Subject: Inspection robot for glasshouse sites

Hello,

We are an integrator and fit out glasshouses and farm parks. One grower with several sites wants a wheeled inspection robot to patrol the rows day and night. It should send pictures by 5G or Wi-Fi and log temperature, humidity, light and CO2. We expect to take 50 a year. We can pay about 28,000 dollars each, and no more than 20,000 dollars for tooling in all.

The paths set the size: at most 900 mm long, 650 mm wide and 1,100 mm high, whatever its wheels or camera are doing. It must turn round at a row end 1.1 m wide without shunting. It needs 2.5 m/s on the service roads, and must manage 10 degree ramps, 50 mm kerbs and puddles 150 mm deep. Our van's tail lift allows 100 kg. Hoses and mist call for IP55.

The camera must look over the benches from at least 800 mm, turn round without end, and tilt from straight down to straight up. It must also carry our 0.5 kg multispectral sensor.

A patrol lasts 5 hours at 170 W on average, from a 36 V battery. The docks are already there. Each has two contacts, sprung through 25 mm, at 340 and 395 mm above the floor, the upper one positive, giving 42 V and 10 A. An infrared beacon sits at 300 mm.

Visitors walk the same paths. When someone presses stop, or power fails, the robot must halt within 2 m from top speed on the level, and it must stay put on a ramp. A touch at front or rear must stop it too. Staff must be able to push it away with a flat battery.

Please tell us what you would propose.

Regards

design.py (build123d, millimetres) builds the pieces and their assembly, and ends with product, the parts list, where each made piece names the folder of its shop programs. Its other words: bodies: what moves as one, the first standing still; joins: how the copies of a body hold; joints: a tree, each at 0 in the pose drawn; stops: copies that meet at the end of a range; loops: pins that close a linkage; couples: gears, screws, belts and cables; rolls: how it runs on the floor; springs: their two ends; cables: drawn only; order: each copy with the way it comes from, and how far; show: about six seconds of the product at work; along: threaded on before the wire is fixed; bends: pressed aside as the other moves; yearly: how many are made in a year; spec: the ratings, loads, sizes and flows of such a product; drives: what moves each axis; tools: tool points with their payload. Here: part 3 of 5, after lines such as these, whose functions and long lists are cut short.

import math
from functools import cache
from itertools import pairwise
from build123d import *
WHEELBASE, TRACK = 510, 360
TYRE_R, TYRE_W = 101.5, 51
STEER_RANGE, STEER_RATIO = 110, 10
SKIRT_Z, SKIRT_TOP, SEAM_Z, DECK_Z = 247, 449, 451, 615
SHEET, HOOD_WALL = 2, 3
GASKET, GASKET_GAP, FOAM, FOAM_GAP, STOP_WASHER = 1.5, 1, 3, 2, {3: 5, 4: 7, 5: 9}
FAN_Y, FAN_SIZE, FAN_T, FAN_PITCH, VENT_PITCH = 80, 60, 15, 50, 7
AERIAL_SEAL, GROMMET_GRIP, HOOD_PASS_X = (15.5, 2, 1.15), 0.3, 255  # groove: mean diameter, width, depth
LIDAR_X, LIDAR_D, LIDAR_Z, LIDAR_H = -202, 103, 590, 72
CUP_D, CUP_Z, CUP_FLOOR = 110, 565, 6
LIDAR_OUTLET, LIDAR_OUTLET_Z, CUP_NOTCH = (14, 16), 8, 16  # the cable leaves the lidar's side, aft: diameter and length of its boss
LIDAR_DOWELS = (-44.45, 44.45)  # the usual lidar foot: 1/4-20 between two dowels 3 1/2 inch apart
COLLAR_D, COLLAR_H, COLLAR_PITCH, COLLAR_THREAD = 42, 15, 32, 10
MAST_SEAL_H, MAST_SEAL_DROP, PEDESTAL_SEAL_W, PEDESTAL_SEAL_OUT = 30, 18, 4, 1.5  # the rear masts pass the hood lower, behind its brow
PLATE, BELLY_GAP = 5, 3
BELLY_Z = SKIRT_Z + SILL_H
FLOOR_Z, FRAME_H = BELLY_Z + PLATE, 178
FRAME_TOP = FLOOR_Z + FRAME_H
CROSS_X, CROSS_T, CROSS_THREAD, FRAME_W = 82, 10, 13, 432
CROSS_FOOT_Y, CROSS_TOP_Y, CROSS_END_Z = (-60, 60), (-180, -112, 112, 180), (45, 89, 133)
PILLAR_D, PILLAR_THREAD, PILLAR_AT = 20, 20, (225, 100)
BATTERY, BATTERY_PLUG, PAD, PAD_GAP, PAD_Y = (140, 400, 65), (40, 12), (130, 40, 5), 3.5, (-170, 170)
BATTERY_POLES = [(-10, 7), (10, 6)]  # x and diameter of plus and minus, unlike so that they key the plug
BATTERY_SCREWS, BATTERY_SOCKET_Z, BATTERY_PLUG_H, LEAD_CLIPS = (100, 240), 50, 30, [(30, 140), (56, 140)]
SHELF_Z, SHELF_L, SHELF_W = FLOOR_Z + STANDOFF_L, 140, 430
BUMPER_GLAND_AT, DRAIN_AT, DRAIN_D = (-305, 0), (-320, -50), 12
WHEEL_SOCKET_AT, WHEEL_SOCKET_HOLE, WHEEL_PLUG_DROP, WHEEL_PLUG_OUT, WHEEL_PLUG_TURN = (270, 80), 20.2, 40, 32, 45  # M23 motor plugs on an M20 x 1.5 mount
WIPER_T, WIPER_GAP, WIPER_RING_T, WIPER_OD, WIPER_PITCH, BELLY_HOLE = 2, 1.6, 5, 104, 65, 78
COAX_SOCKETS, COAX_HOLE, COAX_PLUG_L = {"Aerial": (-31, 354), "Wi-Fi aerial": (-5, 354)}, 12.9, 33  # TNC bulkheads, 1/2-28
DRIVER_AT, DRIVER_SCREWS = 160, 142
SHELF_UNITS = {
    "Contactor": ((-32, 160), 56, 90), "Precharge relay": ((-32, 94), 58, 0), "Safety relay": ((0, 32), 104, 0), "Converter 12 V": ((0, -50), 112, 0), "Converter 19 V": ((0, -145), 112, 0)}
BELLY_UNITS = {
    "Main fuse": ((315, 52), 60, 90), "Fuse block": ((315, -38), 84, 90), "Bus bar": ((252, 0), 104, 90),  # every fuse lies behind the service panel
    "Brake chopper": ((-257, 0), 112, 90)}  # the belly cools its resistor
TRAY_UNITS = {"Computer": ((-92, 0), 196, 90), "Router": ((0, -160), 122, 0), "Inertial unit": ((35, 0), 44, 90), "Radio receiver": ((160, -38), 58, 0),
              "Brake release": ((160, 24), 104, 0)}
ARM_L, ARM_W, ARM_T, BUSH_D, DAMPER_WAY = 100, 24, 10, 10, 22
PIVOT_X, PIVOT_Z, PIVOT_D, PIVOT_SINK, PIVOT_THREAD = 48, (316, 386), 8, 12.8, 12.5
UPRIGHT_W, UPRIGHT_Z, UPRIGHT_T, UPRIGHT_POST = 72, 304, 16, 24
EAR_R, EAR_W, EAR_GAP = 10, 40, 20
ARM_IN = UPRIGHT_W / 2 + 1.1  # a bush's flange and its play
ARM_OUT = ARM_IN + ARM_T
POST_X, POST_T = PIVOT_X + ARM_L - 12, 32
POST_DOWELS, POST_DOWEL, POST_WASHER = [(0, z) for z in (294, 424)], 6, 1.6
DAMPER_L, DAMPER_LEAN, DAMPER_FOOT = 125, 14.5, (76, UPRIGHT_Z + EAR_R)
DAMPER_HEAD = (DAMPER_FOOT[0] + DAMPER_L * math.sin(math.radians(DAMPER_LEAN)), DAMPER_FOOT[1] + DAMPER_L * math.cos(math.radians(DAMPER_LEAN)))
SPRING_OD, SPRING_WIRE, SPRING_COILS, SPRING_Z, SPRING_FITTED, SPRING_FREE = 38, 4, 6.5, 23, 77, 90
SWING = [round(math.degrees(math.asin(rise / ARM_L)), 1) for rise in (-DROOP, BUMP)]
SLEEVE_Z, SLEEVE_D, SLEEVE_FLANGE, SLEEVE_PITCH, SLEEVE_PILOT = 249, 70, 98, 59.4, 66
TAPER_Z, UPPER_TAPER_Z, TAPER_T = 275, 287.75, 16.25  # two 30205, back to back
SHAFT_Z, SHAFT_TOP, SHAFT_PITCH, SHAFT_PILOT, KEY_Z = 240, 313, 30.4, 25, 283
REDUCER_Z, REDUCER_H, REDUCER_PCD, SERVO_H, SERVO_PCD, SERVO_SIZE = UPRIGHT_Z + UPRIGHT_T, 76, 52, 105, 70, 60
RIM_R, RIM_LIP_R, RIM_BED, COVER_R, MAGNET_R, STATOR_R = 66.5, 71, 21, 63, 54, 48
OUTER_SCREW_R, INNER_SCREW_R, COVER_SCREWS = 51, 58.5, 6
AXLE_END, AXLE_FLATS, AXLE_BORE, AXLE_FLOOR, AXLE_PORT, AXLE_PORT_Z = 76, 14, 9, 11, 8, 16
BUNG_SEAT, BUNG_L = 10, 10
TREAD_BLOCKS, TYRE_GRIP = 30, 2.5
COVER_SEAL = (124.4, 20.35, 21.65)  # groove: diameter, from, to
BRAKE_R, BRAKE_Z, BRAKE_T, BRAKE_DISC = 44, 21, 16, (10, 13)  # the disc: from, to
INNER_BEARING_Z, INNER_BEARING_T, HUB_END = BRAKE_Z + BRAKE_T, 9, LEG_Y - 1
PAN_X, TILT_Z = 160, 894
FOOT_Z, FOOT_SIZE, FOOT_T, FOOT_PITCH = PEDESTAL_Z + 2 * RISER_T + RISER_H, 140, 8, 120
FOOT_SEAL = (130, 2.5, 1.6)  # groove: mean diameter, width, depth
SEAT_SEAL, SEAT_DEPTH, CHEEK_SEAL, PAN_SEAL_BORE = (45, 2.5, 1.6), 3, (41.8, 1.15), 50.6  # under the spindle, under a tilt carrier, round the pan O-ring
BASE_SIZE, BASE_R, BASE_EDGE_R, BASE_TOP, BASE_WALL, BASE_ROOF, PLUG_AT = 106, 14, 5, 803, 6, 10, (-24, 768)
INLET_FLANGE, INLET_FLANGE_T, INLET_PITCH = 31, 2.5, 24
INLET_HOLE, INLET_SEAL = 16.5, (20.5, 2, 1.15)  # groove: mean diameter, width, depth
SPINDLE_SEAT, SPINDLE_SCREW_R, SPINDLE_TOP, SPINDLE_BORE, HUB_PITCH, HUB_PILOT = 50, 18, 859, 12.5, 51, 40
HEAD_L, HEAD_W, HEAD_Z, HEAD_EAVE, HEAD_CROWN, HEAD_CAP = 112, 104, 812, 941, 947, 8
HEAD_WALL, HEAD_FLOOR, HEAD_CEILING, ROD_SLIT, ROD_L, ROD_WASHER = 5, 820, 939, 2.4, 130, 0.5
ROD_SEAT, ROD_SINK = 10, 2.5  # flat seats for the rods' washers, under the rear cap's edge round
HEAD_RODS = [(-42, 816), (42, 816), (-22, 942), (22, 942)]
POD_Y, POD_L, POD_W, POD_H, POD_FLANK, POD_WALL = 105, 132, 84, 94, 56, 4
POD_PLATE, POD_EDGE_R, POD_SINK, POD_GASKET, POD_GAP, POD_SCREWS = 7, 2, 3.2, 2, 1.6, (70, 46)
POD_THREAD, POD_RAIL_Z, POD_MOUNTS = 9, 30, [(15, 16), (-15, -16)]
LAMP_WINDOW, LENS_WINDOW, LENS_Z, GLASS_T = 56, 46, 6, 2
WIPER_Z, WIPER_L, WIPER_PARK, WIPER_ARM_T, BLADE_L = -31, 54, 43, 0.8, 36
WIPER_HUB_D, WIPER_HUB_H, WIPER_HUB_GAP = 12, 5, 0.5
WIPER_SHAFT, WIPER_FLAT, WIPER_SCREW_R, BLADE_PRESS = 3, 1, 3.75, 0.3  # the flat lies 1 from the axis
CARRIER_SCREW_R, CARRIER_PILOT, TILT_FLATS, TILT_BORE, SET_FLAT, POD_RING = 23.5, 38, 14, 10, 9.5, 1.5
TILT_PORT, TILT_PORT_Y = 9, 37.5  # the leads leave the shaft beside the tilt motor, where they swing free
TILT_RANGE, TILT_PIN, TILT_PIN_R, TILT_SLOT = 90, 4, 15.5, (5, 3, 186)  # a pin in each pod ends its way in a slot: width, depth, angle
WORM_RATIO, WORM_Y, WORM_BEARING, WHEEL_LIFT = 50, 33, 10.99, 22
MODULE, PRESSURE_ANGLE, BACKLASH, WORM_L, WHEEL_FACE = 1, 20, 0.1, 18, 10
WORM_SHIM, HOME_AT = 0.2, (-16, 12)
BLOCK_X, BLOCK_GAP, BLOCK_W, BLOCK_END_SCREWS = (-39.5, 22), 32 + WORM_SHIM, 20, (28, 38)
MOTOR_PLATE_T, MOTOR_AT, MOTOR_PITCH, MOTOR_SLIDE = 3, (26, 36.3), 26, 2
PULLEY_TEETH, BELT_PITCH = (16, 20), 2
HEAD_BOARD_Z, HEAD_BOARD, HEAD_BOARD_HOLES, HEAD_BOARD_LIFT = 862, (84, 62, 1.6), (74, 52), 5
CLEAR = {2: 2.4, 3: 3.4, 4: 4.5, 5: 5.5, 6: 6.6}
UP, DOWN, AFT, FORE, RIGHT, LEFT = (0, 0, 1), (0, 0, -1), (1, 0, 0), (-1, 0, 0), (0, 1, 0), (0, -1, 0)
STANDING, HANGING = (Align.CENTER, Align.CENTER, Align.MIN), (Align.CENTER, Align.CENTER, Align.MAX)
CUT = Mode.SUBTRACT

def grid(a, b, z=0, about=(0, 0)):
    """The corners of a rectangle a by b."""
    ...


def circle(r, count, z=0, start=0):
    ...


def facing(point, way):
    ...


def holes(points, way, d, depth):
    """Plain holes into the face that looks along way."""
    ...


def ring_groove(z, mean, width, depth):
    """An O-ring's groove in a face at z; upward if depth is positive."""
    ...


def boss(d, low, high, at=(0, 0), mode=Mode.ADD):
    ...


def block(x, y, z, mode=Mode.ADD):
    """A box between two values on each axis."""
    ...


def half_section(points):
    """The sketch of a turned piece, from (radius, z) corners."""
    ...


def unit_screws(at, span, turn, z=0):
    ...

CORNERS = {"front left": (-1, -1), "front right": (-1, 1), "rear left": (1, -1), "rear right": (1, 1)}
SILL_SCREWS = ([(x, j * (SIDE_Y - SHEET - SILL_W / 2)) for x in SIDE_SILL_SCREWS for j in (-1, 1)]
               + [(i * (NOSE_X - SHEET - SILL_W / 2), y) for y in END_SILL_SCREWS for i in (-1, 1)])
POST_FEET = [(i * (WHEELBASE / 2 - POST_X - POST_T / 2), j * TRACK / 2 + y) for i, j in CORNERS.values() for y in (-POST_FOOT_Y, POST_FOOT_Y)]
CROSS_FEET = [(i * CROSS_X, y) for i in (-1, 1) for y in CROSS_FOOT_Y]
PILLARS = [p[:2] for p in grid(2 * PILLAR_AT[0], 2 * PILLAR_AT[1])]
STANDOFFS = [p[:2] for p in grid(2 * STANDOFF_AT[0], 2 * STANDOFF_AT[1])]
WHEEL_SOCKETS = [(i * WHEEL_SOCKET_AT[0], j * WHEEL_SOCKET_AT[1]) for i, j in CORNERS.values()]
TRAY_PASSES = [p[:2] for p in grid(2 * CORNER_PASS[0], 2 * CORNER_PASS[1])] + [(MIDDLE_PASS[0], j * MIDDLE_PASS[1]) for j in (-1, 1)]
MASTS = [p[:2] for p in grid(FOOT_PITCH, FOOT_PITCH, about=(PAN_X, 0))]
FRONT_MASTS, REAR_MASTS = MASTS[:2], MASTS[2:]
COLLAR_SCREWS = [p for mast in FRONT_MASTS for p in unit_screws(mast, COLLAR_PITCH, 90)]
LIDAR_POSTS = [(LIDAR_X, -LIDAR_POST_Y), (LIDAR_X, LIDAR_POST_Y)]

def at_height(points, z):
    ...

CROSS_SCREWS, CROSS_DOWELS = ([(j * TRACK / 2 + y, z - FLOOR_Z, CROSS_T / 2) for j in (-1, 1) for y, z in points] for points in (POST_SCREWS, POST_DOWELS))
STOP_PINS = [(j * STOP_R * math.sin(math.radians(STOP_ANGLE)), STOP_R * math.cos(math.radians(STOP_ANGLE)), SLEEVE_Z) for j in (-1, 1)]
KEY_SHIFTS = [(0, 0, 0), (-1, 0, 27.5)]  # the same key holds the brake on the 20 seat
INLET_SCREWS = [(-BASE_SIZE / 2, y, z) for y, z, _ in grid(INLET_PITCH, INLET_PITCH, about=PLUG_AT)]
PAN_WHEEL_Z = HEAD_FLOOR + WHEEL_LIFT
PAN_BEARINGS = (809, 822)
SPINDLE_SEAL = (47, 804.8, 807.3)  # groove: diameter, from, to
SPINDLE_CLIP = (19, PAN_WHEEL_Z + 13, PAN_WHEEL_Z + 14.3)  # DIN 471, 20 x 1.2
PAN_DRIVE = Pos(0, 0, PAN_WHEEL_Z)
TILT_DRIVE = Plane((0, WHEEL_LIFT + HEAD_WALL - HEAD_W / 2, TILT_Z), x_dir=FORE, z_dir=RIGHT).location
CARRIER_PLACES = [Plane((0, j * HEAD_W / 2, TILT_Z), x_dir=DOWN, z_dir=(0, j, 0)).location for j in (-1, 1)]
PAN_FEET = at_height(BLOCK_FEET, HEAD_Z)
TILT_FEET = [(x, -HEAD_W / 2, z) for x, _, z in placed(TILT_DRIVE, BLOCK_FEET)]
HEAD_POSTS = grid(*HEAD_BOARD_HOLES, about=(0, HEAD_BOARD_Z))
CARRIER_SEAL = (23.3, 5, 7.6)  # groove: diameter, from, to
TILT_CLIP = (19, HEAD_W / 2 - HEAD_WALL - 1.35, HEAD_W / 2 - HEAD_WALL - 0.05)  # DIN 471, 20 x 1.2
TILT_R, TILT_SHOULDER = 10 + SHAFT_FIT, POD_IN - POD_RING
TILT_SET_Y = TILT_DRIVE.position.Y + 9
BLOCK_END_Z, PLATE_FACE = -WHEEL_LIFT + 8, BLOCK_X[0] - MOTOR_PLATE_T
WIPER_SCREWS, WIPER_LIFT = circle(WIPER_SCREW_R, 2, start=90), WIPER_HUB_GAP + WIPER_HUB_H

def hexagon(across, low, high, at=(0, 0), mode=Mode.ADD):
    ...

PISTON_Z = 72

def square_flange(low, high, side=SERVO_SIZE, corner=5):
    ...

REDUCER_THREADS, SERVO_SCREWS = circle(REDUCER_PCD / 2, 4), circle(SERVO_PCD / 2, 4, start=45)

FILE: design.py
@cache
def make_tyre():
    w, lip, bead = TYRE_W / 2, RIM_LIP_R - TYRE_GRIP, RIM_R - TYRE_GRIP  # stretched onto the rim
    with BuildPart() as tyre:
        with BuildSketch(Plane.XZ):
            with BuildLine():
                Polyline((lip, 23), (lip, RIM_BED), (bead, RIM_BED), (bead, -RIM_BED), (lip, -RIM_BED), (lip, -23))
                for j in (-1, 1):
                    ThreePointArc((lip, j * 23), (81, j * w), (93, j * 20.5))
                ThreePointArc((93, -20.5), (TYRE_R, 0), (93, 20.5))
            make_face()
            with Locations((TYRE_R - 0.5, -6), (TYRE_R - 0.5, 6)):
                Rectangle(4, 2, mode=CUT)
        revolve(axis=Axis.Z)
        with Locations(*[Rot(0, 0, 360 * (k + j / 4) / TREAD_BLOCKS) * Pos(98.4, 0, j * 15) * Rot(0, -j * 32, 0) * Rot(j * 30, 0, 0) for k in range(TREAD_BLOCKS) for j in (-1, 1)]):
            Box(5, 2.2, 15, mode=CUT)
    return tyre.part


@cache
def make_stepper_case():
    with BuildPart() as case:
        square_flange(-28, 0, 35, 3.5)
        boss(22, 0, 2)
        boss(5.1, -20, 2, mode=CUT)
        holes(grid(MOTOR_PITCH, MOTOR_PITCH), UP, 3, 4)
    return case.part


@cache
def make_stepper_shaft():
    with BuildPart() as shaft:
        boss(5, -19.9, 20)
    return shaft.part


PULLEY_R = [teeth * BELT_PITCH / (2 * math.pi) for teeth in PULLEY_TEETH]
BELT_LAND, PULLEY_HUB, PULLEY_SET_Z = 0.25, dict(zip(PULLEY_TEETH, (13, 16))), 3.2


@cache
def make_pulley(teeth):  # GT2
    r = teeth * BELT_PITCH / (2 * math.pi) - BELT_LAND
    with BuildPart() as pulley:
        with BuildSketch(Plane.XY.offset(6.5)):
            Circle(r)
            with PolarLocations(r - 0.2, teeth):
                Circle(0.55, mode=CUT)
        extrude(amount=7)
        boss(PULLEY_HUB[teeth], 0, 6.5)
        boss(PULLEY_HUB[teeth], 13.5, 14.5)
        boss(5, 0, 14.5, mode=CUT)
        holes([(10, 0, PULLEY_SET_Z)], AFT, 3, 10)
    return pulley.part


@cache
def make_belt():
    (a, b), span = PULLEY_R, math.dist(MOTOR_AT, (WORM_Y, 0))
    lean = math.asin((b - a) / span)
    with BuildPart() as belt:
        with BuildSketch():
            for out, mode in ((0.6, Mode.ADD), (-BELT_LAND, CUT)):
                ends = [[(x - (r + out) * math.sin(lean), j * (r + out) * math.cos(lean)) for j in (-1, 1)] for x, r in ((0, a), (span, b))]
                with BuildLine():
                    ThreePointArc(ends[0][0], (-a - out, 0), ends[0][1])
                    Line(ends[0][1], ends[1][1])
                    ThreePointArc(ends[1][1], (span + b + out, 0), ends[1][0])
                    Line(ends[1][0], ends[0][0])
                make_face(mode=mode)
        extrude(amount=3, both=True)
    return belt.part


WHEEL_R = WORM_RATIO * MODULE / 2
WORM_R, TOOTH, SLOPE = WORM_Y - WHEEL_R, math.pi * MODULE / 2 - BACKLASH / 2, math.tan(math.radians(PRESSURE_ANGLE))
ADDENDUM, DEDENDUM = MODULE, 1.25 * MODULE


def polar(r, angle):
    return r * math.cos(angle), r * math.sin(angle)


def twisted(section, length, angle):
    """A section at z = 0 screwed both ways along z, to the right, a turn at most at a time; angle: over the whole length, in radians."""
    count = math.ceil(angle / math.tau)
    rise, turn = length / count, math.degrees(angle) / count
    stretch = Solid.extrude_linear_with_rotation(section.face(), (0, 0, 0), (0, 0, rise), turn)
    return [Pos(0, 0, (k - count / 2) * rise) * Rot(0, 0, (k - count / 2) * turn) * stretch for k in range(count)]

@cache
def make_worm():  # one start, right hand
    radii = [WORM_R - DEDENDUM + (ADDENDUM + DEDENDUM) * k / 8 for k in range(9)]
    crest = math.pi - WORM_SHIM / MODULE  # it faces the wheel in the block's middle
    flanks = [[polar(r, crest + j * (TOOTH + 2 * (WORM_R - r) * SLOPE) / MODULE) for r in radii] for j in (-1, 1)]
    with BuildSketch() as section:
        with BuildLine():
            for flank in flanks:
                Spline(*flank)
            ThreePointArc(flanks[0][-1], polar(radii[-1], crest), flanks[1][-1])
            ThreePointArc(flanks[0][0], polar(-radii[0], crest), flanks[1][0])
        make_face()
    with BuildPart() as worm:
        add(twisted(section.sketch, WORM_L, 2 * WORM_L / MODULE))
        for j in (-1, 1):
            boss(13, *sorted((j * WORM_L / 2, j * 14.5)))
            boss(6.6, *sorted((j * 14.5, j * 15)))
        boss(5, -15, 15, mode=CUT)
        holes([(0, 6.5, 11.8)], RIGHT, 3, 6.5)
    return worm.part


@cache
def make_worm_wheel():  # helical, without a throat, so that it meshes as well a few tenths off its middle
    base = WHEEL_R * math.cos(math.radians(PRESSURE_ANGLE))
    involute = lambda r: math.tan(a := math.acos(base / r)) - a
    flank = [(r, TOOTH / (2 * WHEEL_R) + involute(WHEEL_R) - involute(r)) for r in (WHEEL_R - DEDENDUM, WHEEL_R, WHEEL_R + ADDENDUM)]
    sides = [[polar(r, math.tau * k / WORM_RATIO + j * a) for r, a in flank[::-j]] for k in range(WORM_RATIO) for j in (-1, 1)]
    with BuildSketch() as section:
        with BuildLine():
            for side, following in zip(sides, sides[1:] + sides[:1]):
                ThreePointArc(*side)
                Line(side[-1], following[0])
        make_face()
    with BuildPart() as wheel:
        add(twisted(section.sketch, WHEEL_FACE, WHEEL_FACE * MODULE / (2 * WORM_R * WHEEL_R)))
        boss(30, -7, 13)
        boss(20.02, -7, 13, mode=CUT)
        holes([(15, 0, 9)], AFT, 4, 15)
    return wheel.part


@cache
def make_home_sensor():
    with BuildPart() as sensor:
        block((-34, HOME_AT[0] + 2), (HOME_AT[1] - 4, WORM_Y - BLOCK_W / 2), (-10.5, -7))
    return sensor.part


@cache
def make_slip_ring_case():
    with BuildPart() as case:
        boss(12.4, -26, 0)
        boss(19, 0, 1.5)
        boss(5.2, -20, 1.5, mode=CUT)
        boss(8.2, -20, -3, mode=CUT)
    return case.part


@cache
def make_slip_ring_rotor():
    with BuildPart() as rotor:
        boss(5, -19.9, 6)
        boss(8, -19.9, -3.1)
    return rotor.part


MODULE_THREADS = at_height(POD_MOUNTS, -POD_RAIL_Z)


@cache
def make_zoom_camera():
    with BuildPart() as camera:
        block((-36, 42), (-25, 25), (-POD_RAIL_Z, 28))
        with Locations(facing((-36, 0, LENS_Z), FORE)):
            Cylinder(20, 29, align=STANDING)
        holes([(-65, 0, LENS_Z)], FORE, 32, 2)
        holes(MODULE_THREADS, DOWN, 3, 8)
    return camera.part


@cache
def make_infrared_lamp():
    with BuildPart() as lamp:
        block((-40, 25), (-22, 22), (-POD_RAIL_Z, 20))
        with Locations(*[(-7.5, y, 20) for y in range(-20, 21, 8)]):
            Box(65, 2, 8, align=STANDING)
        with Locations(facing((-40, 0, 0), FORE)):
            Cylinder(25.5, 29, align=STANDING)
        with Locations(*[facing((-69, y, z), FORE) for y, z, _ in [(0, 0, 0), *circle(16, 6)]]):
            Cone(6.5, 4, 3, align=STANDING)
        holes(MODULE_THREADS, DOWN, 3, 8)
    return lamp.part


@cache
def make_glass(d):
    with BuildPart() as glass:
        boss(d, -GLASS_T, 0)
    return glass.part


@cache
def make_wiper_motor():
    with BuildPart() as motor:
        boss(12, -26, 0)
        boss(8, 0, POD_PLATE)
        boss(3.1, -8, POD_PLATE, mode=CUT)
    return motor.part


@cache
def make_wiper_shaft():
    end = POD_PLATE + WIPER_LIFT + WIPER_ARM_T
    with BuildPart() as shaft:
        boss(WIPER_SHAFT - 0.02, -7.9, end)
        block((WIPER_FLAT, 2), (-2, 2), (POD_PLATE + WIPER_HUB_GAP, end), CUT)
    return shaft.part


@cache
def make_wiper_blade():  # it hangs on its middle, and its lip is drawn into the glass
    middle = WIPER_L - BLADE_L / 2
    with BuildPart() as blade:
        block((-1.5, 1.5), (middle - 3, middle + 3), (-1.5, 0))
        block((-1.5, 1.5), (WIPER_L - BLADE_L, WIPER_L), (-4, -1.5))
        block((-0.3, 0.3), (WIPER_L - BLADE_L, WIPER_L), (-WIPER_LIFT - BLADE_PRESS, -4))
    return blade.part


@cache
def make_round_socket():
    with BuildPart() as socket:
        boss(16, -10, 0)
        hexagon(22, 0, 4)
        boss(18, 4, 14)
        boss(13, 5, 14, mode=CUT)
    return socket.part


@cache
def make_flange_socket():
    with BuildPart() as socket:
        with BuildSketch():
            RectangleRounded(INLET_FLANGE, INLET_FLANGE, 3.5)
            with GridLocations(INLET_PITCH, INLET_PITCH, 2, 2):
                Circle(CLEAR[3] / 2, mode=CUT)
        extrude(amount=INLET_FLANGE_T)
        add(ring_groove(0, *INLET_SEAL), mode=CUT)
        boss(16, -10, 0)
        boss(18, INLET_FLANGE_T, 14)
        boss(13, 5, 14, mode=CUT)
    return socket.part


@cache
def make_round_plug():
    with BuildPart() as plug:
        revolve(half_section([(9, 6), (11.5, 6, 0.8), (11.5, 20, 0.8), (9.5, 20), (9.5, 28), (10.5, 28), (10.5, 35, 1), (8, 35), (8, 50), (0, 50), (0, 14), (9, 14)]), Axis.Z)
    return plug.part


@cache
def make_wheel_socket():
    with BuildPart() as socket:
        boss(20, -10, 0)
        hexagon(25, 0, 4)
        boss(23, 4, 14)
        boss(18, 5, 14, mode=CUT)
    return socket.part


@cache
def make_wheel_plug():  # angled toward +x
    with BuildPart() as plug:
        revolve(half_section([(11.5, 6), (14, 6, 0.8), (14, 22, 0.8), (11, 22), (11, WHEEL_PLUG_DROP + 11, 3), (0, WHEEL_PLUG_DROP + 11), (0, 14), (11.5, 14)]), Axis.Z)
        with Locations(facing((0, 0, WHEEL_PLUG_DROP), AFT)):
            Cylinder(9, WHEEL_PLUG_OUT, align=STANDING)
    return plug.part


@cache
def make_coax_socket():  # TNC: 1/2-28 through the bracket, 7/16-28 for the plug
    with BuildPart() as socket:
        boss(12.7, -10, 0)
        hexagon(16, 0, 3)
        boss(11.1, 3, 13)
        boss(8.3, 5, 13, mode=CUT)
    return socket.part


@cache
def make_coax_plug():  # TNC
    with BuildPart() as plug:
        revolve(half_section([(5.55, 5), (7.25, 5, 0.5), (7.25, 19, 0.5), (5, 19), (5, 24), (3.5, 24), (3.5, COAX_PLUG_L), (0, COAX_PLUG_L), (0, 13), (5.55, 13)]), Axis.Z)
    return plug.part


@cache
def make_vent():
    with BuildPart() as vent:
        revolve(half_section([(4, -BASE_WALL), (8, -BASE_WALL), (8, 0), (12, 0), (12, 8, 1.5), (0, 8), (0, 5), (4, 5)]), Axis.Z)
    return vent.part


@cache
def make_drain_valve():
    with BuildPart() as valve:
        hexagon(17, 0, 5)
        revolve(half_section([(0, -PLATE), (DRAIN_D / 2, -PLATE), (DRAIN_D / 2, 9), (2, 14), (0, 14)]), Axis.Z)
        boss(7, -PLATE, 8, mode=CUT)
    return valve.part


@cache
def make_plug_boot():
    with BuildPart() as boot:
        revolve(half_section([(8, 40), (9, 40), (9, 56), (6.5, 82), (4, 82), (4, 50), (8, 50)]), Axis.Z)
    return boot.part


@cache
def make_lidar():
    r = LIDAR_D / 2
    with BuildPart() as lidar:
        revolve(half_section([(0, 0), (r, 0, 1), (r, 27), (r - 0.6, 27.5), (r - 0.6, LIDAR_H - 3), (r, LIDAR_H - 2.5), (r, LIDAR_H - 0.5, 1), (0, LIDAR_H - 0.5)]), Axis.Z)
        holes([(0, 0, 0)], DOWN, 6.35, 9)
        holes([(x, 0, 0) for x in LIDAR_DOWELS], DOWN, 4.1, 5.5)
        with Locations(facing((r - 2, 0, LIDAR_OUTLET_Z), AFT)):
            Cylinder(LIDAR_OUTLET[0] / 2, LIDAR_OUTLET[1] + 2, align=STANDING)
    return lidar.part


@cache
def make_aerial():
    with BuildPart() as aerial:
        revolve(half_section([(0, -10), (4, -10), (4, 0), (10, 0), (10, 3), (4, 8), (2.2, 14), (1.3, 16), (1.3, 40), (2.2, 41), (2.2, 49), (1.3, 50), (1.3, 74), (0, 74)]), Axis.Z)
        add(ring_groove(0, *AERIAL_SEAL), mode=CUT)
    return aerial.part


@cache
def make_transmitter():
    with BuildPart() as case:
        with BuildSketch():
            RectangleRounded(88, 176, 14)
        extrude(amount=36)
        fillet(case.edges().filter_by(Plane.XY), 6)
        holes([(0, y, 36) for y in (-46, 46)], UP, 46, 4)
    return case.part


@cache
def make_transmitter_stick():
    with BuildPart() as stick:
        revolve(half_section([(0, 0), (22, 0), (20, 4.5), (3, 6), (2, 8), (4, 9), (4, 13), (0, 13)]), Axis.Z)
    return stick.part


@cache
def make_speaker():
    with BuildPart() as speaker:
        revolve(half_section([(25, 0), (25, -2), (19.5, -8), (12.5, -8), (12.5, -16), (0, -16), (0, -5), (8, -6), (22, -1), (22, 0)]), Axis.Z)
    return speaker.part


@cache
def make_stop_button():
    with BuildPart() as body:
        boss(22, -13, 0)
        boss(29.5, 0, 11)
        boss(16.2, 0, 11, mode=CUT)
    return body.part


@cache
def make_stop_head():
    with BuildPart() as head:
        revolve(half_section([(0, 5), (8.1, 5), (8.1, 20), (20, 24), (20, 34), (14, 38), (0, 39)]), Axis.Z)
    return head.part


@cache
def make_stop_contacts():
    with BuildPart() as contacts:
        block((-15, 15), (-18, 18), (-47, -9))
        boss(22, -13, -9, mode=CUT)
    return contacts.part


@cache
def make_panel_fitting(front, height, depth):  # M19 x 1 body: buttons, charging socket, climate probe, strobe, ultrasonic sensors
    with BuildPart() as fitting:
        boss(19, -depth, 0)
        revolve(half_section([(0, 0), (front / 2, 0), (front / 2, height, 1), (front / 2 - 4, height), (front / 2 - 4, height - 1), (0, height - 1)]), Axis.Z)
    return fitting.part


@cache
def make_fan():
    with BuildPart() as fan:
        with BuildSketch():
            RectangleRounded(FAN_SIZE, FAN_SIZE, 4)
            Circle(28.5, mode=CUT)
            Circle(13)
            with PolarLocations(20, 7):
                Rectangle(19, 2.5, rotation=20)
            with GridLocations(FAN_PITCH, FAN_PITCH, 2, 2):
                Circle(CLEAR[4] / 2, mode=CUT)
        extrude(amount=FAN_T)
    return fan.part


@cache
def make_battery():
    with BuildPart() as battery:
        Box(*BATTERY, align=STANDING)
        fillet(battery.edges().filter_by(Axis.Z), 6)
        chamfer(battery.edges().group_by(Axis.Z)[-1], 5)  # leads it into the belly
        block((-BATTERY_PLUG[0] / 2, BATTERY_PLUG[0] / 2), (BATTERY[1] / 2, BATTERY[1] / 2 + BATTERY_PLUG[1]), (BATTERY_SOCKET_Z - 20, BATTERY_SOCKET_Z))
        for x, d in BATTERY_POLES:
            holes([(x, (BATTERY[1] + BATTERY_PLUG[1]) / 2, BATTERY_SOCKET_Z)], UP, d, 12)
        holes(grid(*BATTERY_SCREWS), DOWN, 5, 10)
    return battery.part


@cache
def make_battery_plug():
    with BuildPart() as plug:
        Box(BATTERY_PLUG[0] - 4, BATTERY_PLUG[1] - 1, BATTERY_PLUG_H, align=STANDING)
        chamfer(plug.edges().group_by(Axis.Z)[-1], 2)
        for x, d in BATTERY_POLES:
            boss(d + 0.04, -11, 0, (x, 0))
    return plug.part


# Bought electrics with a mounting flange: length, width, height, screw span, fins, terminals a side
UNIT_SIZES = {
    "Wheel driver": (130, 97, 33, DRIVER_SCREWS, 0, 2), "Computer": (180, 130, 58, TRAY_UNITS["Computer"][1], 13, 3), "Router": (108, 84, 28, TRAY_UNITS["Router"][1], 0, 3),
    "Inertial unit": (32, 36, 20, TRAY_UNITS["Inertial unit"][1], 0, 1), "Contactor": (42, 42, 58, SHELF_UNITS["Contactor"][1], 0, 2),
    "Radio receiver": (46, 30, 20, TRAY_UNITS["Radio receiver"][1], 0, 1), "Brake release": (90, 44, 56, TRAY_UNITS["Brake release"][1], 0, 3),
    "Main fuse": (46, 24, 24, BELLY_UNITS["Main fuse"][1], 0, 2), "Fuse block": (70, 36, 30, BELLY_UNITS["Fuse block"][1], 0, 5), "Bus bar": (90, 34, 24, BELLY_UNITS["Bus bar"][1], 0, 6),
    "Safety relay": (90, 45, 40, SHELF_UNITS["Safety relay"][1], 0, 4), "Precharge relay": (46, 30, 26, SHELF_UNITS["Precharge relay"][1], 0, 2),
    "Brake chopper": (98, 50, 40, BELLY_UNITS["Brake chopper"][1], 5, 1),
    "Converter 12 V": (98, 70, 32, SHELF_UNITS["Converter 12 V"][1], 7, 1), "Converter 19 V": (98, 70, 32, SHELF_UNITS["Converter 19 V"][1], 7, 1)}


@cache
def make_unit(name):
    length, width, height, span, fins, terminals = UNIT_SIZES[name]
    with BuildPart() as unit:
        Box(span + 10, width, 3, align=STANDING)
        Box(length, width, height - 8 * bool(fins), align=STANDING)
        if fins:
            with GridLocations(0, (width - 3) / (fins - 1), 1, fins):
                Box(length, 3, height, align=STANDING)
        with Locations((0, 0, 8)):
            with GridLocations(length / terminals, 0, terminals, 1):
                Box(0.6 * length / terminals, width + 20, 10, align=STANDING)
        holes(unit_screws((0, 0), span, 0, 3), UP, CLEAR[4], 3)
    return unit.part


# ======== Where each copy goes, what it moves with, and the order of assembly

# Screws in metal, but for lock nuts and terminals, go in with a medium thread locker, which also seals their holes
places, bodies = {}, {"chassis": []}
joins, joints, loops, couples, stops, springs, drives, bends, order = [], [], [], [], [], [], [], [], []
HERE = Location()


def copy(piece, place, body="chassis"):
    """Records one copy of a piece and gives its name."""
    places.setdefault(piece, []).append(place)
    bodies.setdefault(body, []).append(f"{piece}-{len(places[piece])}")
    return bodies[body][-1]


def point(frame, p):
    return [round(v, 4) for v in (frame * Pos(p)).position]


def heading(frame, way):
    return [round(v, 6) for v in (frame * Pos(way)).position - frame.position]


def put(steps, names, way=None, travel=0, frame=HERE, **more):
    names = [names] if isinstance(names, str) else names
    steps.append({"put": names, **({"from": heading(frame, way), "travel": travel} if way else {}), **more})


def fit(steps, piece, place, way=None, travel=0, body="chassis", frame=HERE, join=None, **more):
    """One copy and its step. join: (the other copy, the kind)."""
    name = copy(piece, frame * place, body)
    put(steps, name, way, travel, frame, **more)
    if join:
        joins.append([name, *join])
    return name


def fasten(steps, piece, points, way, body="chassis", frame=HERE, travel=None, join=None):
    """Screws, nuts or pins on a face that looks along way, in one step."""
    names = [copy(piece, frame * facing(p, way), body) for p in points]
    put(steps, names, way, travel or int(piece.rpartition("x")[2]) + 4, frame)
    joins.extend([name, *join] for name in names if join)
    return names


def group(steps, name, inner, way, travel, frame=HERE):
    steps.append({"group": name, "steps": inner})
    put(steps, "@" + name, way, travel, frame)


def bearing(steps, size, place, housing, shaft, way, travel, frame):
    """Both rings of a ball bearing. housing: (body, copy), which the outer ring is pressed into; shaft: the body that slides into the inner."""
    rings = [copy(f"Bearing {size} {ring} ring", frame * place, body) for ring, body in (("outer", housing[0]), ("inner", shaft))]
    put(steps, rings, way, travel, frame)
    joins.append([rings[0], housing[1], "press"])


def hinge(name, on, moves, frame, at, axis, **more):
    joints.append({"name": name, "type": "hinge", "on": on, "moves": moves, "at": point(frame, at), "axis": heading(frame, axis), **more})


def next_copy(piece):
    return f"{piece}-{len(places.get(piece, [])) + 1}"


def corner_frames(i, j):
    """The suspension's frame (+x toward the middle), the leg's (+y inboard), and the hub's (+z inboard)."""
    at = Pos(i * WHEELBASE / 2, j * TRACK / 2, 0)
    leg = at * Rot(0, 0, 180 * (j > 0))
    return at * Rot(0, 0, 180 * (i > 0)), leg, leg * Pos(0, 0, TYRE_R) * Rot(-90, 0, 0)


def steering_unit(name, unit, leg):
    """Sleeve, bearings, shaft, upright, reducer and servo."""
    steps, knuckle, turning, rotor, shaft = [], f"{name} upright", f"{name} leg", f"{name} servo rotor", next_copy("Steering shaft")
    on = dict(body=knuckle, frame=leg)
    sleeve = fit(steps, "Bearing sleeve", HERE, **on)
    pins = [copy("Stop pin", leg * Pos(x, y, z - 6), knuckle) for x, y, z in STOP_PINS]
    put(steps, pins, DOWN, 15)
    joins.extend([pin, sleeve, "press"] for pin in pins)
    for place, way in ((Pos(0, 0, UPPER_TAPER_Z), UP), (Pos(0, 0, TAPER_Z) * Rot(180, 0, 0), DOWN)):
        taper = [copy(piece, leg * place, body) for piece, body in (("Taper bearing cup", knuckle), ("Taper bearing cone", turning))]
        put(steps, taper, way, 40)
        joins.append([taper[0], sleeve, "press"])
    fit(steps, "Steering seal", Pos(0, 0, SLEEVE_Z + 0.5), DOWN, 20, **on, join=(sleeve, "press"))
    fit(steps, "Steering shaft", HERE, DOWN, 80, turning, leg)
    fit(steps, "Bearing nut", Pos(0, 0, UPPER_TAPER_Z + TAPER_T), UP, 15, turning, leg)
    fit(steps, "Shaft plug", Pos(0, 0, SHAFT_Z - 6), DOWN, 12, turning, leg, (shaft, "press"))
    drive = []
    upright = fit(drive, "Upright", HERE, body=knuckle, frame=unit)
    gears = [copy(f"Reducer {part}", leg * Pos(0, 0, REDUCER_Z), body) for part, body in (("case", knuckle), ("output", turning), ("input", rotor))]
    put(drive, gears, UP, 120)
    fasten(drive, "Cap screw M5x16", at_height(REDUCER_THREADS, UPRIGHT_Z + 8), DOWN, knuckle, unit, 30)
    group(steps, f"{name} upright with reducer", drive, UP, 40)
    fasten(steps, "Cap screw M6x20", grid(SLEEVE_PITCH, SLEEVE_PITCH, UPRIGHT_Z - 8), DOWN, **on)
    servo = [copy(f"Servo {part}", frame * Pos(0, 0, REDUCER_Z + REDUCER_H), body) for part, body, frame in (("case", knuckle, unit), ("rotor", rotor, leg))]
    put(steps, servo, UP, 40)
    fasten(steps, "Cap screw M5x16", at_height(SERVO_SCREWS, REDUCER_Z + REDUCER_H + 7), UP, knuckle, unit, 120)
    hinge(f"{name} steer", knuckle, turning, leg, (0, 0, TAPER_Z), UP, range=[-STEER_RANGE, STEER_RANGE])
    hinge(rotor, knuckle, rotor, leg, (0, 0, REDUCER_Z + REDUCER_H), UP)
    couples.append({"follows": rotor, "drive": f"{name} steer", "ratio": STEER_RATIO, "between": [gears[2], gears[1]], "unit": True})
    drives.append({"joint": f"{name} steer", "by": servo, "rated": 12, "peak": 36, "speed": 180, "brake": False})
    return steps, sleeve


def corner_module(name, unit, leg):
    """The steering unit on its two arms, with damper and pivot post."""
    steps, sleeve = steering_unit(name, unit, leg)
    knuckle, barrel, plunger = f"{name} upright", f"{name} damper body", f"{name} damper rod"
    strut = unit * Pos(DAMPER_FOOT[0], 0, DAMPER_FOOT[1]) * Rot(0, DAMPER_LEAN, 0)
    damper = []
    tube, rod = copy("Damper body", strut, barrel), copy("Damper rod", strut, plunger)
    put(damper, [tube, rod])
    spring = fit(damper, "Damper spring", Pos(0, 0, SPRING_Z), UP, 120, barrel, strut)
    fit(damper, "Spring collar", Pos(0, 0, SPRING_Z + SPRING_FITTED), UP, 40, barrel, strut)
    group(steps, f"{name} damper", damper, UP, 60, strut)
    fasten(steps, "Shoulder screw 8x30", [(DAMPER_FOOT[0], EAR_GAP / 2, DAMPER_FOOT[1])], LEFT, knuckle, unit, 48)
    for level, z in zip(("lower", "upper"), PIVOT_Z):
        link, body = [], f"{name} {level} arm"
        arm = fit(link, "Suspension arm", Pos(PIVOT_X + ARM_L / 2, 0, z), body=body, frame=unit)
        for y, j in ((-ARM_OUT, -1), (-ARM_IN, 1), (ARM_IN, -1), (ARM_OUT, 1)):
            fasten(link, "Flanged bush", [(x, y, z) for x in (PIVOT_X, PIVOT_X + ARM_L)], (0, j, 0), body, unit, 8, (arm, "press"))
        group(steps, f"{body} with its bushes", link, AFT, 100, unit)
    pinned = []
    post = fit(pinned, "Pivot post", HERE, frame=unit)
    fasten(pinned, "Post dowel", [(POST_X + POST_T - CROSS_T, y, z) for y, z in POST_DOWELS], AFT, frame=unit, travel=15, join=(post, "press"))
    group(steps, f"{name} post with its dowels", pinned, AFT, 70, unit)
    fasten(steps, "Shoulder screw 8x30", [(DAMPER_HEAD[0], EAR_GAP / 2, DAMPER_HEAD[1])], LEFT, frame=unit, travel=48)
    for j in (-1, 1):
        for x, holder in ((PIVOT_X, knuckle), (PIVOT_X + ARM_L, "chassis")):
            fasten(steps, "Shoulder screw 8x25", [(x, j * (UPRIGHT_W / 2 - PIVOT_SINK), z) for z in PIVOT_Z], (0, j, 0), holder, unit, 40)
    hinge(f"{name} suspension", "chassis", f"{name} lower arm", unit, (PIVOT_X + ARM_L, 0, PIVOT_Z[0]), RIGHT, range=SWING)
    hinge(f"{name} lower pivot", f"{name} lower arm", knuckle, unit, (PIVOT_X, 0, PIVOT_Z[0]), RIGHT)
    hinge(f"{name} upper pivot", "chassis", f"{name} upper arm", unit, (PIVOT_X + ARM_L, 0, PIVOT_Z[1]), RIGHT, range=SWING)
    hinge(f"{name} damper eye", "chassis", barrel, unit, (DAMPER_HEAD[0], 0, DAMPER_HEAD[1]), RIGHT)
    joints.append({"name": f"{name} damper stroke", "type": "slide", "on": barrel, "moves": plunger, "at": point(strut, (0, 0, PISTON_Z)), "axis": heading(strut, UP)})
    loops.append({"between": [f"{name} upper arm", knuckle], "at": point(unit, (PIVOT_X, 0, PIVOT_Z[1])), "axis": heading(unit, RIGHT)})
    loops.append({"between": [plunger, knuckle], "at": point(strut, (0, 0, 0)), "axis": heading(unit, RIGHT)})
    stops.extend({"joint": f"{name} {joint}", "at": end, "between": [rod, tube]} for joint in ("suspension", "upper pivot") for end in SWING)
    springs.append({"copy": spring, "from": [plunger, point(strut, (0, 0, SPRING_Z))], "to": [barrel, point(strut, (0, 0, SPRING_Z + SPRING_FITTED))]})
    return steps, sleeve


def hub_wheel(name, hub):
    """The hub motor with its tyre."""
    steps, wheel, leg = [], f"{name} wheel", f"{name} leg"
    on, axle = dict(body=wheel, frame=hub), next_copy("Axle")
    rim = fit(steps, "Rim", HERE, **on)
    magnets = fit(steps, "Magnet ring", Pos(0, 0, -11), UP, 40, **on, join=(rim, "glue"))
    outer = []
    cover = fit(outer, "Outer cover", HERE, **on)
    bearing(outer, 6002, Pos(0, 0, -22), (wheel, cover), leg, UP, 12, hub)
    fit(outer, "Encoder ring", Pos(0, 0, -19), UP, 10, **on, join=(cover, "glue"))
    fit(outer, "Cover O-ring", Pos(0, 0, -sum(COVER_SEAL[1:]) / 2), UP, 15, **on)
    group(steps, f"{name} outer cover", outer, DOWN, 20, hub)
    fasten(steps, "Button screw M4x10", circle(OUTER_SCREW_R, COVER_SCREWS, -23, 30), DOWN, **on)
    core = []
    fit(core, "Axle", HERE, body=leg, frame=hub)
    fit(core, "Axle bung", Pos(0, 0, AXLE_END - BUNG_L), UP, 15, leg, hub, (axle, "press"))
    fit(core, "Axle sleeve", facing((AXLE_BORE / 2, 0, AXLE_PORT_Z), AFT), AFT, 15, leg, hub, (axle, "press"))
    for shift in KEY_SHIFTS:
        fit(core, "Stator key", Pos(shift), AFT, 10, leg, hub, (axle, "press"))
    stator = [copy(f"Stator {part}", hub, leg) for part in ("core", "winding")]
    put(core, stator, DOWN, 50, hub)
    joins.append([stator[0], axle, "press"])
    fit(core, "Encoder head", HERE, DOWN, 30, leg, hub, (stator[0], "glue"))
    put(core, [copy(f"Brake {part}", hub * Pos(0, 0, BRAKE_Z), body) for part, body in (("body", leg), ("disc", wheel))], UP, 60, hub)
    group(steps, f"{name} stator on its axle", core, UP, 55, hub)
    inner = []
    cover = fit(inner, "Inner cover", HERE, **on)
    fit(inner, "Hub seal", Pos(0, 0, HUB_END - 0.5) * Rot(180, 0, 0), UP, 10, **on, join=(cover, "press"))
    bearing(inner, 6904, Pos(0, 0, INNER_BEARING_Z), (wheel, cover), leg, DOWN, 25, hub)
    fit(inner, "Cover O-ring", Pos(0, 0, sum(COVER_SEAL[1:]) / 2), DOWN, 10, **on)
    group(steps, f"{name} inner cover", inner, UP, 60, hub)
    fasten(steps, "Button screw M4x12", circle(INNER_SCREW_R, COVER_SCREWS, 23), UP, **on)
    tyre = fit(steps, "Tyre", HERE, DOWN, 60, **on, join=(rim, "press"))  # levered over the lip
    hinge(wheel, leg, wheel, Pos(hub.position), (0, 0, 0), LEFT)
    drives.append({"joint": wheel, "by": [stator[0], magnets], "rated": 10, "peak": 25, "speed": 1700, "brake": True})
    return steps, tyre


def worm_bracket(axis, frame):
    """The worm in its block, with the large pulley and the motor's plate."""
    steps, head, screw = [], "camera head", f"{axis} worm"
    on = dict(body=head, frame=frame)
    bracket, shaft = fit(steps, "Worm block", HERE, **on), next_copy("Worm shaft")
    for i in (-1, 1):
        seat = frame * facing((i * BLOCK_GAP / 2, WORM_Y, 0), (-i, 0, 0))
        rings = [copy("Bearing F685 outer ring", seat, head), copy("Bearing F685 inner ring", seat * Pos(0, 0, -4), screw)]
        put(steps, rings, frame=frame, path=[heading(frame, (-i * 8, 0, 0)), heading(frame, (0, 0, 25))])
        joins.extend([[rings[0], bracket, "press"], [rings[1], shaft, "press"]])
    worm = fit(steps, "Worm", Plane((-WORM_SHIM / 2, WORM_Y, 0), x_dir=RIGHT, z_dir=AFT).location, UP, 25, screw, frame)
    fit(steps, "Worm shim", facing((15 - WORM_SHIM / 2, WORM_Y, 0), AFT), UP, 25, screw, frame)  # picked to take up the end play
    fit(steps, "Worm shaft", Plane((0, WORM_Y, 0), x_dir=UP, z_dir=AFT).location, FORE, 65, screw, frame)
    fasten(steps, "Set screw M3x4", [(11.8 - WORM_SHIM / 2, WORM_Y, 6.5)], UP, screw, frame)
    fit(steps, "Home sensor", HERE, LEFT, 10, **on, join=(bracket, "glue"))
    fit(steps, "Motor plate", Plane((PLATE_FACE, 0, 0), x_dir=RIGHT, z_dir=AFT).location, FORE, 25, **on)
    fasten(steps, "Cap screw M3x8", [(PLATE_FACE, y, BLOCK_END_Z) for y in BLOCK_END_SCREWS], FORE, **on)
    large = pulley_on(steps, PULLEY_TEETH[1], (WORM_Y, 0), screw, frame)
    hinge(screw, head, screw, frame, (0, WORM_Y, 0), AFT)
    ratio = -WORM_RATIO if axis == "pan" else WORM_RATIO  # the pan wheel stands still, and its worm runs round it
    couples.append({"follows": screw, "drive": axis, "ratio": ratio, "between": [worm, next_copy("Worm wheel")]})
    return steps, large


def worm_wheel(steps, axis, body, frame, turn, path):
    """The wheel with the magnet that marks its home."""
    marked = []
    wheel = fit(marked, "Worm wheel", Rot(0, 0, turn), body=body, frame=frame)
    fit(marked, "Home magnet", Pos(*HOME_AT, -6), DOWN, 10, body, frame, (wheel, "glue"))
    steps.append({"group": f"{axis} wheel", "steps": marked})
    put(steps, f"@{axis} wheel", path=path)


def pulley_on(steps, teeth, at, body, frame):
    seat = frame * Plane((PLATE_FACE - 2, *at), x_dir=UP, z_dir=FORE).location
    pulley = fit(steps, f"Pulley {teeth}", HERE, UP, 20, body, seat)
    fasten(steps, "Set screw M3x4", [(6.5, 0, PULLEY_SET_Z)], AFT, body, seat)
    return pulley


def worm_motor(steps, axis, frame, large):
    """The stepper with the small pulley, and the belt."""
    motor, head, shaft = [], "camera head", f"{axis} motor shaft"
    face = frame * Plane((BLOCK_X[0], *MOTOR_AT), x_dir=UP, z_dir=FORE).location
    stepper = [copy("Stepper case", face, head), copy("Stepper shaft", face, shaft)]
    put(motor, stepper)
    small = pulley_on(motor, PULLEY_TEETH[0], MOTOR_AT, shaft, frame)
    group(steps, f"{axis} motor", motor, AFT, 125, frame)
    fasten(steps, "Cap screw M3x6", [(PLATE_FACE, y, z) for y, z, _ in grid(MOTOR_PITCH, MOTOR_PITCH, about=MOTOR_AT)], FORE, head, frame)
    run = Plane((PLATE_FACE - 12, *MOTOR_AT), x_dir=(0, WORM_Y - MOTOR_AT[0], -MOTOR_AT[1]), z_dir=FORE)
    belt = fit(steps, "Timing belt", run.location, body=head, frame=frame, in_place="wound")  # an endless belt, slipped on with the motor slid in
    hinge(shaft, head, shaft, frame, (BLOCK_X[0], *MOTOR_AT), AFT)
    couples.append({"follows": shaft, "drive": f"{axis} worm", "between": [small, large], "belt": belt})
    drives.append({"joint": axis, "by": stepper, "rated": 2, "peak": 3, "speed": 60 if axis == "pan" else 40, "brake": False})


def camera_pod(steps, j, frame):
    """A housing on the tilt shaft: the camera on the right, the infrared lamp on the left."""
    at, on = frame * Pos(0, j * POD_Y, TILT_Z), dict(body="camera pods")
    fit(steps, "Pod sealing ring", facing((0, j * TILT_SHOULDER, TILT_Z), (0, j, 0)), (0, j, 0), 15, frame=frame, **on)
    pinned, side = [], at * Rot(0, 0, 180 * (j < 0))
    pod = fit(pinned, "Pod body", HERE, frame=side, **on)
    fasten(pinned, "Tilt stop pin", [(0, POD_WALL + 0.5 - POD_W / 2, -TILT_PIN_R)], LEFT, frame=side, travel=10, join=(pod, "press"), **on)
    group(steps, f"{'camera' if j > 0 else 'lamp'} pod with its pin", pinned, (0, j, 0), 20)
    fit(steps, "Lock nut M16", facing((0, j * (POD_WALL - POD_W / 2), 0), (0, j, 0)), frame=at, **on, path=[[0, j * 10, 0], [-90, 0, 0]])
    fit(steps, "Zoom camera" if j > 0 else "Infrared lamp", HERE, FORE, 125, frame=at, **on)
    fasten(steps, "Cap screw M3x16", at_height(POD_MOUNTS, 7 - POD_H / 2), DOWN, frame=at, travel=28, **on)
    for i in (-1, 1):
        end = at * Plane((i * POD_L / 2, 0, 0), x_dir=(0, i, 0), z_dir=(i, 0, 0)).location
        fit(steps, "Pod gasket", HERE, UP, 20, frame=end, **on)
        fasten(steps, "Stop washer 3x1.6", grid(*POD_SCREWS), UP, frame=end, travel=10, **on)
        end = end * Pos(0, 0, POD_GAP)
        if i > 0:
            fit(steps, "Pod back", HERE, UP, 20, frame=end, **on)
        else:
            face = []
            plate = fit(face, "Camera face" if j > 0 else "Lamp face", HERE, frame=end, **on)
            fit(face, "Camera glass" if j > 0 else "Lamp glass", Pos(0, LENS_Z * (j > 0), POD_PLATE), UP, 10, frame=end, **on, join=(plate, "glue"))
            if j > 0:
                pivot = end * Pos(0, WIPER_Z, 0) * Rot(0, 0, WIPER_PARK)
                motor = [copy("Wiper motor", pivot, "camera pods"), copy("Wiper motor shaft", pivot, "wiper")]
                put(face, motor, DOWN, 20, end)
                sweep_arm, swung, seat = [], dict(body="wiper", frame=pivot), POD_PLATE + WIPER_LIFT
                fit(sweep_arm, "Wiper hub", Pos(0, 0, POD_PLATE + WIPER_HUB_GAP), **swung)
                arm = fit(sweep_arm, "Wiper arm", Pos(0, 0, seat), UP, 10, **swung)
                fasten(sweep_arm, "Cap screw M2x4", at_height(WIPER_SCREWS, seat + WIPER_ARM_T), UP, **swung)
                fit(sweep_arm, "Wiper blade", Pos(0, 0, seat), DOWN, 10, **swung, join=(arm, "glue"))
                group(face, "wiper", sweep_arm, UP, 10, end)
                fasten(face, "Set screw M3x4", [(WIPER_FLAT + 4, 0, seat - WIPER_HUB_H / 2)], AFT, **swung)
                hinge("wiper", "camera pods", "wiper", pivot, (0, 0, POD_PLATE), DOWN, range=[0, 2 * WIPER_PARK])
                drives.append({"joint": "wiper", "by": motor, "rated": 0.1, "peak": 0.2, "speed": 120, "brake": False})
            group(steps, f"{'camera' if j > 0 else 'lamp'} face", face, UP, 40, end)
        fasten(steps, "Cap screw M3x12", grid(*POD_SCREWS, POD_PLATE - POD_SINK), UP, frame=end, travel=20, **on)

def pan_tilt_camera(frame):
    steps, head, pods = [], "camera head", "camera pods"
    fixed, turning = dict(frame=frame), dict(body=head, frame=frame)
    fit(steps, "Camera base", HERE, **fixed)
    fit(steps, "Foot O-ring", Pos(0, 0, FOOT_Z + FOOT_SEAL[2] - 1), DOWN, 10, **fixed)
    inlet = facing((-BASE_SIZE / 2, *PLUG_AT), FORE)
    flanged = []
    fit(flanged, "Flange socket", inlet, **fixed)
    fit(flanged, "Socket O-ring", inlet * Pos(0, 0, INLET_SEAL[2] / 2), AFT, 15, **fixed)
    group(steps, "socket with its O-ring", flanged, FORE, 30)
    fasten(steps, "Cap screw M3x8", [(x - INLET_FLANGE_T, y, z) for x, y, z in INLET_SCREWS], FORE, **fixed)
    fit(steps, "Camera vent", facing((BASE_SIZE / 2, 0, PLUG_AT[1]), AFT), AFT, 15, **fixed)
    fit(steps, "Spindle O-ring", Pos(0, 0, BASE_TOP - SEAT_DEPTH - SEAT_SEAL[2] + 1), UP, 10, **fixed)
    spindle = fit(steps, "Pan spindle", HERE, UP, 10, **fixed)
    fasten(steps, "Cap screw M4x14", circle(SPINDLE_SCREW_R, 4, BASE_TOP - BASE_ROOF), DOWN, travel=70, **fixed)
    fit(steps, "Pan O-ring", Pos(0, 0, sum(SPINDLE_SEAL[1:]) / 2), UP, 60, **fixed)
    ring = [copy("Slip ring case", frame * Pos(0, 0, SPINDLE_TOP)), copy("Slip ring rotor", frame * Pos(0, 0, SPINDLE_TOP), head)]
    put(steps, ring, UP, 35)
    joins.append([ring[0], spindle, "glue"])
    housing = []
    fit(housing, "Head body", HERE, **turning)
    drive, pulley = worm_bracket("pan", frame * PAN_DRIVE)
    group(housing, "pan worm", drive, FORE, 130)
    fasten(housing, "Flat screw M4x14", PAN_FEET, DOWN, **turning)
    core = []
    hub = fit(core, "Pan hub", HERE, **turning)
    bearing(core, 6804, Pos(0, 0, PAN_BEARINGS[1]), (head, hub), "chassis", UP, 15, frame)
    fit(core, "Spacer ring", Pos(0, 0, PAN_BEARINGS[0] + 7), DOWN, 25, **fixed)
    bearing(core, 6804, Pos(0, 0, PAN_BEARINGS[0]), (head, hub), "chassis", DOWN, 20, frame)
    group(housing, "pan hub with its bearings", core, DOWN, 25)
    fasten(housing, "Flat screw M4x14", grid(HUB_PITCH, HUB_PITCH, BASE_TOP + 1), DOWN, **turning)
    fit(housing, "Spacer ring", Pos(0, 0, PAN_BEARINGS[1] + 7), **fixed, path=[[0, 0, 4], [100, 0, 0]])
    worm_wheel(housing, "pan", "chassis", frame * PAN_DRIVE, 0, [[0, -8, 0], [100, 0, 0]])  # into mesh from the side, before the spindle is in
    group(steps, "head on its hub", housing, UP, 70)
    fasten(steps, "Set screw M4x5", [(14.5, 0, PAN_WHEEL_Z + 9)], AFT, travel=60, **fixed)
    fit(steps, "Circlip 20", Pos(0, 0, SPINDLE_CLIP[1]), **fixed, in_place="opened")
    worm_motor(steps, "pan", frame * PAN_DRIVE, pulley)
    drive, pulley = worm_bracket("tilt", frame * TILT_DRIVE)
    worm_motor(drive, "tilt", frame * TILT_DRIVE, pulley)
    group(steps, "tilt drive", drive, AFT, 130)
    fasten(steps, "Flat screw M4x12", TILT_FEET, LEFT, **turning)
    worm_wheel(steps, "tilt", pods, frame * TILT_DRIVE, 180, [[0, 0, -4], [-100, 0, 0]])
    axle, clipped = Plane((0, 0, TILT_Z), x_dir=AFT, z_dir=RIGHT).location, []
    shaft = fit(clipped, "Tilt shaft", axle, body=pods, frame=frame)
    fit(clipped, "Circlip 20", axle * Pos(0, 0, -TILT_CLIP[2]), body=pods, frame=frame, in_place="opened")
    group(steps, "tilt shaft with its left circlip", clipped, LEFT, 150)
    fit(steps, "Circlip 20", axle * Pos(0, 0, TILT_CLIP[2] - 1.2), body=pods, frame=frame, in_place="opened")  # over the shaft's end, through the open cheek
    for side, place in zip(("left", "right"), CARRIER_PLACES):
        seat, at = [], frame * place
        carrier = fit(seat, "Tilt carrier", HERE, body=head, frame=at)
        fit(seat, "Tilt O-ring", Pos(0, 0, sum(CARRIER_SEAL[1:]) / 2), DOWN, 20, head, at)
        bearing(seat, 6804, Pos(0, 0, -HEAD_WALL), (head, carrier), pods, DOWN, 12, at)
        fit(seat, "Carrier O-ring", Pos(0, 0, -CHEEK_SEAL[1] / 2), DOWN, 10, head, at)
        group(steps, f"{side} tilt bearing", seat, UP, 30, at)
        fasten(steps, "Flat screw M3x14", circle(CARRIER_SCREW_R, 3, 10), UP, head, at)
    fit(steps, "Port sleeve", facing((7, TILT_PORT_Y, TILT_Z), AFT), AFT, 60, pods, frame, (shaft, "press"))
    fasten(steps, "Set screw M4x5", [(14.5, TILT_SET_Y, TILT_Z)], AFT, pods, frame, 60)
    front, rear = (frame * Plane((i * (HEAD_L / 2 + GASKET_GAP), 0, 0), x_dir=(0, i, 0), z_dir=(i, 0, 0)).location for i in (-1, 1))
    lid, on = [], dict(body=head, frame=front)
    fit(lid, "Front cap", HERE, **on)
    fasten(lid, "Tie rod", at_height(HEAD_RODS, 4 - ROD_L), DOWN, travel=10, **on)
    fit(lid, "Head gasket", Pos(0, 0, -GASKET), DOWN, 135, **on)
    fasten(lid, "Stop washer 3x1", at_height(HEAD_RODS, 0), DOWN, travel=135, **on)
    group(steps, "front cap with its rods", lid, FORE, 135)
    lid, on = [], dict(body=head, frame=rear)
    fit(steps, "Head gasket", Pos(0, 0, -GASKET_GAP), UP, 20, **on)
    fasten(steps, "Stop washer 3x1", at_height(HEAD_RODS, -GASKET_GAP), UP, travel=20, **on)
    fit(lid, "Rear cap", HERE, **on)
    fasten(lid, "Board standoff M3x5", HEAD_POSTS, DOWN, travel=10, **on)
    fit(lid, "Head board", Pos(0, HEAD_BOARD_Z, -HEAD_BOARD_LIFT) * Rot(0, 180, 0), DOWN, 10, **on)
    fasten(lid, "Cap screw M3x5", at_height(HEAD_POSTS, -HEAD_BOARD_LIFT - HEAD_BOARD[2]), DOWN, **on)
    group(steps, "rear cap with its board", lid, AFT, 30)
    fasten(steps, "Rod washer", at_height(HEAD_RODS, HEAD_CAP - ROD_SINK), UP, travel=10, **on)  # they seal the rods' holes, with sealant on the threads
    fasten(steps, "Lock nut M3", at_height(HEAD_RODS, HEAD_CAP - ROD_SINK + ROD_WASHER), UP, travel=10, **on)
    for j in (-1, 1):
        camera_pod(steps, j, frame)
    plug = [copy(piece, frame * inlet) for piece in ("Round plug", "Plug boot")]
    put(steps, plug, FORE, 15)
    hinge("pan", "chassis", head, frame, (0, 0, PAN_BEARINGS[1]), UP)
    hinge("tilt", head, pods, frame, (0, 0, TILT_Z), RIGHT, range=[-TILT_RANGE, TILT_RANGE])
    return steps


def mount_unit(steps, name, at, span, turn, z):
    fit(steps, name, Pos(*at, z) * Rot(0, 0, turn), UP, 260)
    fasten(steps, "Cap screw M4x8", unit_screws(at, span, turn, z + 3), UP, travel=70)


# Frame and corner modules
belly = fit(order, "Belly plate", Pos(0, 0, BELLY_Z))
fasten(order, "Clinch nut M5", at_height(SILL_SCREWS, FLOOR_Z), UP, travel=10, join=(belly, "press"))
fasten(order, "Wheel socket", at_height(WHEEL_SOCKETS, BELLY_Z), DOWN, travel=20)
fasten(order, "Cable gland", [(*BUMPER_GLAND_AT, BELLY_Z)], DOWN, travel=20)
fasten(order, "Socket nut", at_height(WHEEL_SOCKETS, FLOOR_Z), UP, travel=15)
fasten(order, "Gland nut", [(*BUMPER_GLAND_AT, FLOOR_Z)], UP, travel=15)
fasten(order, "Drain valve", [(*DRAIN_AT, BELLY_Z)], DOWN, travel=15)
wipers = {}
for corner, signs in CORNERS.items():
    unit_frame = corner_frames(*signs)[0]
    wipers[corner] = fit(order, "Belly wiper", Pos(0, 0, FLOOR_Z), UP, 10, frame=unit_frame)
    fasten(order, "Stop washer 4x1.6", grid(WIPER_PITCH, WIPER_PITCH, FLOOR_Z), UP, frame=unit_frame, travel=10)
    fit(order, "Wiper ring", Pos(0, 0, FLOOR_Z + WIPER_GAP), UP, 10, frame=unit_frame)
    fasten(order, "Button screw M4x12", grid(WIPER_PITCH, WIPER_PITCH, FLOOR_Z + WIPER_GAP + WIPER_RING_T), UP, frame=unit_frame)
for end, name in ((-1, "front"), (1, "rear")):  # a cross plate and its two modules are built on the bench, where a driver has room
    half, inward = [], (-end, 0, 0)
    fit(half, "Cross plate", Plane((end * CROSS_X, 0, FLOOR_Z), x_dir=RIGHT, z_dir=AFT).location)
    for corner in (f"{name} left", f"{name} right"):
        module, sleeve = corner_module(corner, *corner_frames(*CORNERS[corner])[:2])
        group(half, f"{corner} module", module, (end, 0, 0), 20)
        bends.append([wipers[corner], sleeve])
    for piece, lift in (("Washer M6", 0), ("Button screw M6x25", POST_WASHER)):
        fasten(half, piece, [(end * (CROSS_X - CROSS_T / 2 - lift), y, FLOOR_Z + z) for y, z, _ in CROSS_SCREWS], inward, travel=30)
    group(order, f"{name} half of the running gear", half, UP, 300)
fasten(order, "Button screw M6x16", at_height(POST_FEET, BELLY_Z), DOWN)
fasten(order, "Flat screw M5x16", at_height(CROSS_FEET, BELLY_Z), DOWN)
for side in (-1, 1):
    fit(order, "Side plate", Plane((0, side * FRAME_W / 2, FLOOR_Z), x_dir=(-side, 0, 0), z_dir=(0, side, 0)).location, (0, side, 0), 60)
    fasten(order, "Cap screw M5x16", [(i * CROSS_X, side * (FRAME_W / 2 + PLATE), FLOOR_Z + z) for i in (-1, 1) for z in CROSS_END_Z], (0, side, 0))

# Power shelf, wheel drivers and fuses
fasten(order, "Shelf standoff", at_height(STANDOFFS, FLOOR_Z), UP, travel=200)
fasten(order, "Flat screw M5x16", at_height(STANDOFFS, BELLY_Z), DOWN)
shelf = []
plate = fit(shelf, "Power shelf", Pos(0, 0, SHELF_Z))
for y in PAD_Y:
    fit(shelf, "Battery pad", Pos(0, y, SHELF_Z - PAD[2]), DOWN, 10, join=(plate, "glue"))
for name, unit in SHELF_UNITS.items():
    mount_unit(shelf, name, *unit, SHELF_Z + PLATE)
fasten(shelf, "Cable clip", at_height(LEAD_CLIPS, SHELF_Z + PLATE), UP, travel=10)
fasten(shelf, "Button screw M4x8", at_height(LEAD_CLIPS, SHELF_Z + PLATE + 2), UP)
group(order, "power shelf", shelf, UP, 200)
fasten(order, "Cap screw M5x16", at_height(STANDOFFS, SHELF_Z + PLATE), UP, travel=130)
for end in (-1, 1):
    mount_unit(order, "Wheel driver", (end * DRIVER_AT, 0), DRIVER_SCREWS, 90, FLOOR_Z)
for name, unit in BELLY_UNITS.items():
    mount_unit(order, name, *unit, FLOOR_Z)
fasten(order, "Tray pillar", at_height(PILLARS, FLOOR_Z), UP, travel=250)
fasten(order, "Button screw M6x16", at_height(PILLARS, BELLY_Z), DOWN)

# Electronics tray with the masts and the lidar
tray, TRAY_TOP = [], FRAME_TOP + PLATE
fit(tray, "Electronics tray", Pos(0, 0, FRAME_TOP))
fasten(tray, "Tray grommet", at_height(TRAY_PASSES, TRAY_TOP), UP, travel=10)
for name, unit in TRAY_UNITS.items():
    mount_unit(tray, name, *unit, TRAY_TOP)
masts = fasten(tray, "Camera mast", at_height(MASTS, TRAY_TOP), UP, travel=20)
fasten(tray, "Lidar post", at_height(LIDAR_POSTS, TRAY_TOP), UP, travel=20)
fasten(tray, "Cap screw M6x20", at_height(MASTS + LIDAR_POSTS, FRAME_TOP), DOWN)
BEARER_TOP = DECK_Z - HOOD_WALL
prop = []  # set by a gauge from the masts' tops, so that the pedestal's seal has its gap
fit(prop, "Deck bearer", Pos(0, 0, BEARER_TOP - PLATE))
for at in FRONT_MASTS:
    fit(prop, "Mast collar", Pos(*at, BEARER_TOP - PLATE), DOWN, 10)
fasten(prop, "Flat screw M4x12", at_height(COLLAR_SCREWS, BEARER_TOP), UP)
group(tray, "deck bearer with its collars", prop, UP, 140)
fasten(tray, "Set screw M6x10", [(x - PILLAR_D / 2 - 10, y, BEARER_TOP - PLATE - COLLAR_H / 2) for x, y in FRONT_MASTS], FORE)
for at, mast in zip(MASTS, masts):
    fit(tray, "Mast seal", Pos(*at, BEARER_TOP - MAST_SEAL_DROP * (at in REAR_MASTS)), UP, 140, join=(mast, "glue"))
plate = fit(tray, "Lidar plate", Pos(LIDAR_X, 0, LIDAR_Z - CUP_FLOOR), UP, 30)
fasten(tray, "Lidar dowel", [(LIDAR_X + x, 0, LIDAR_Z - CUP_FLOOR) for x in LIDAR_DOWELS], UP, travel=40, join=(plate, "press"))
fasten(tray, "Flat screw M6x20", at_height(LIDAR_POSTS, LIDAR_Z), UP, travel=50)
fit(tray, "Lidar", Pos(LIDAR_X, 0, LIDAR_Z), UP, 40)
fasten(tray, "Lidar screw", [(LIDAR_X, 0, LIDAR_Z - CUP_FLOOR)], DOWN, travel=35)
collar = []
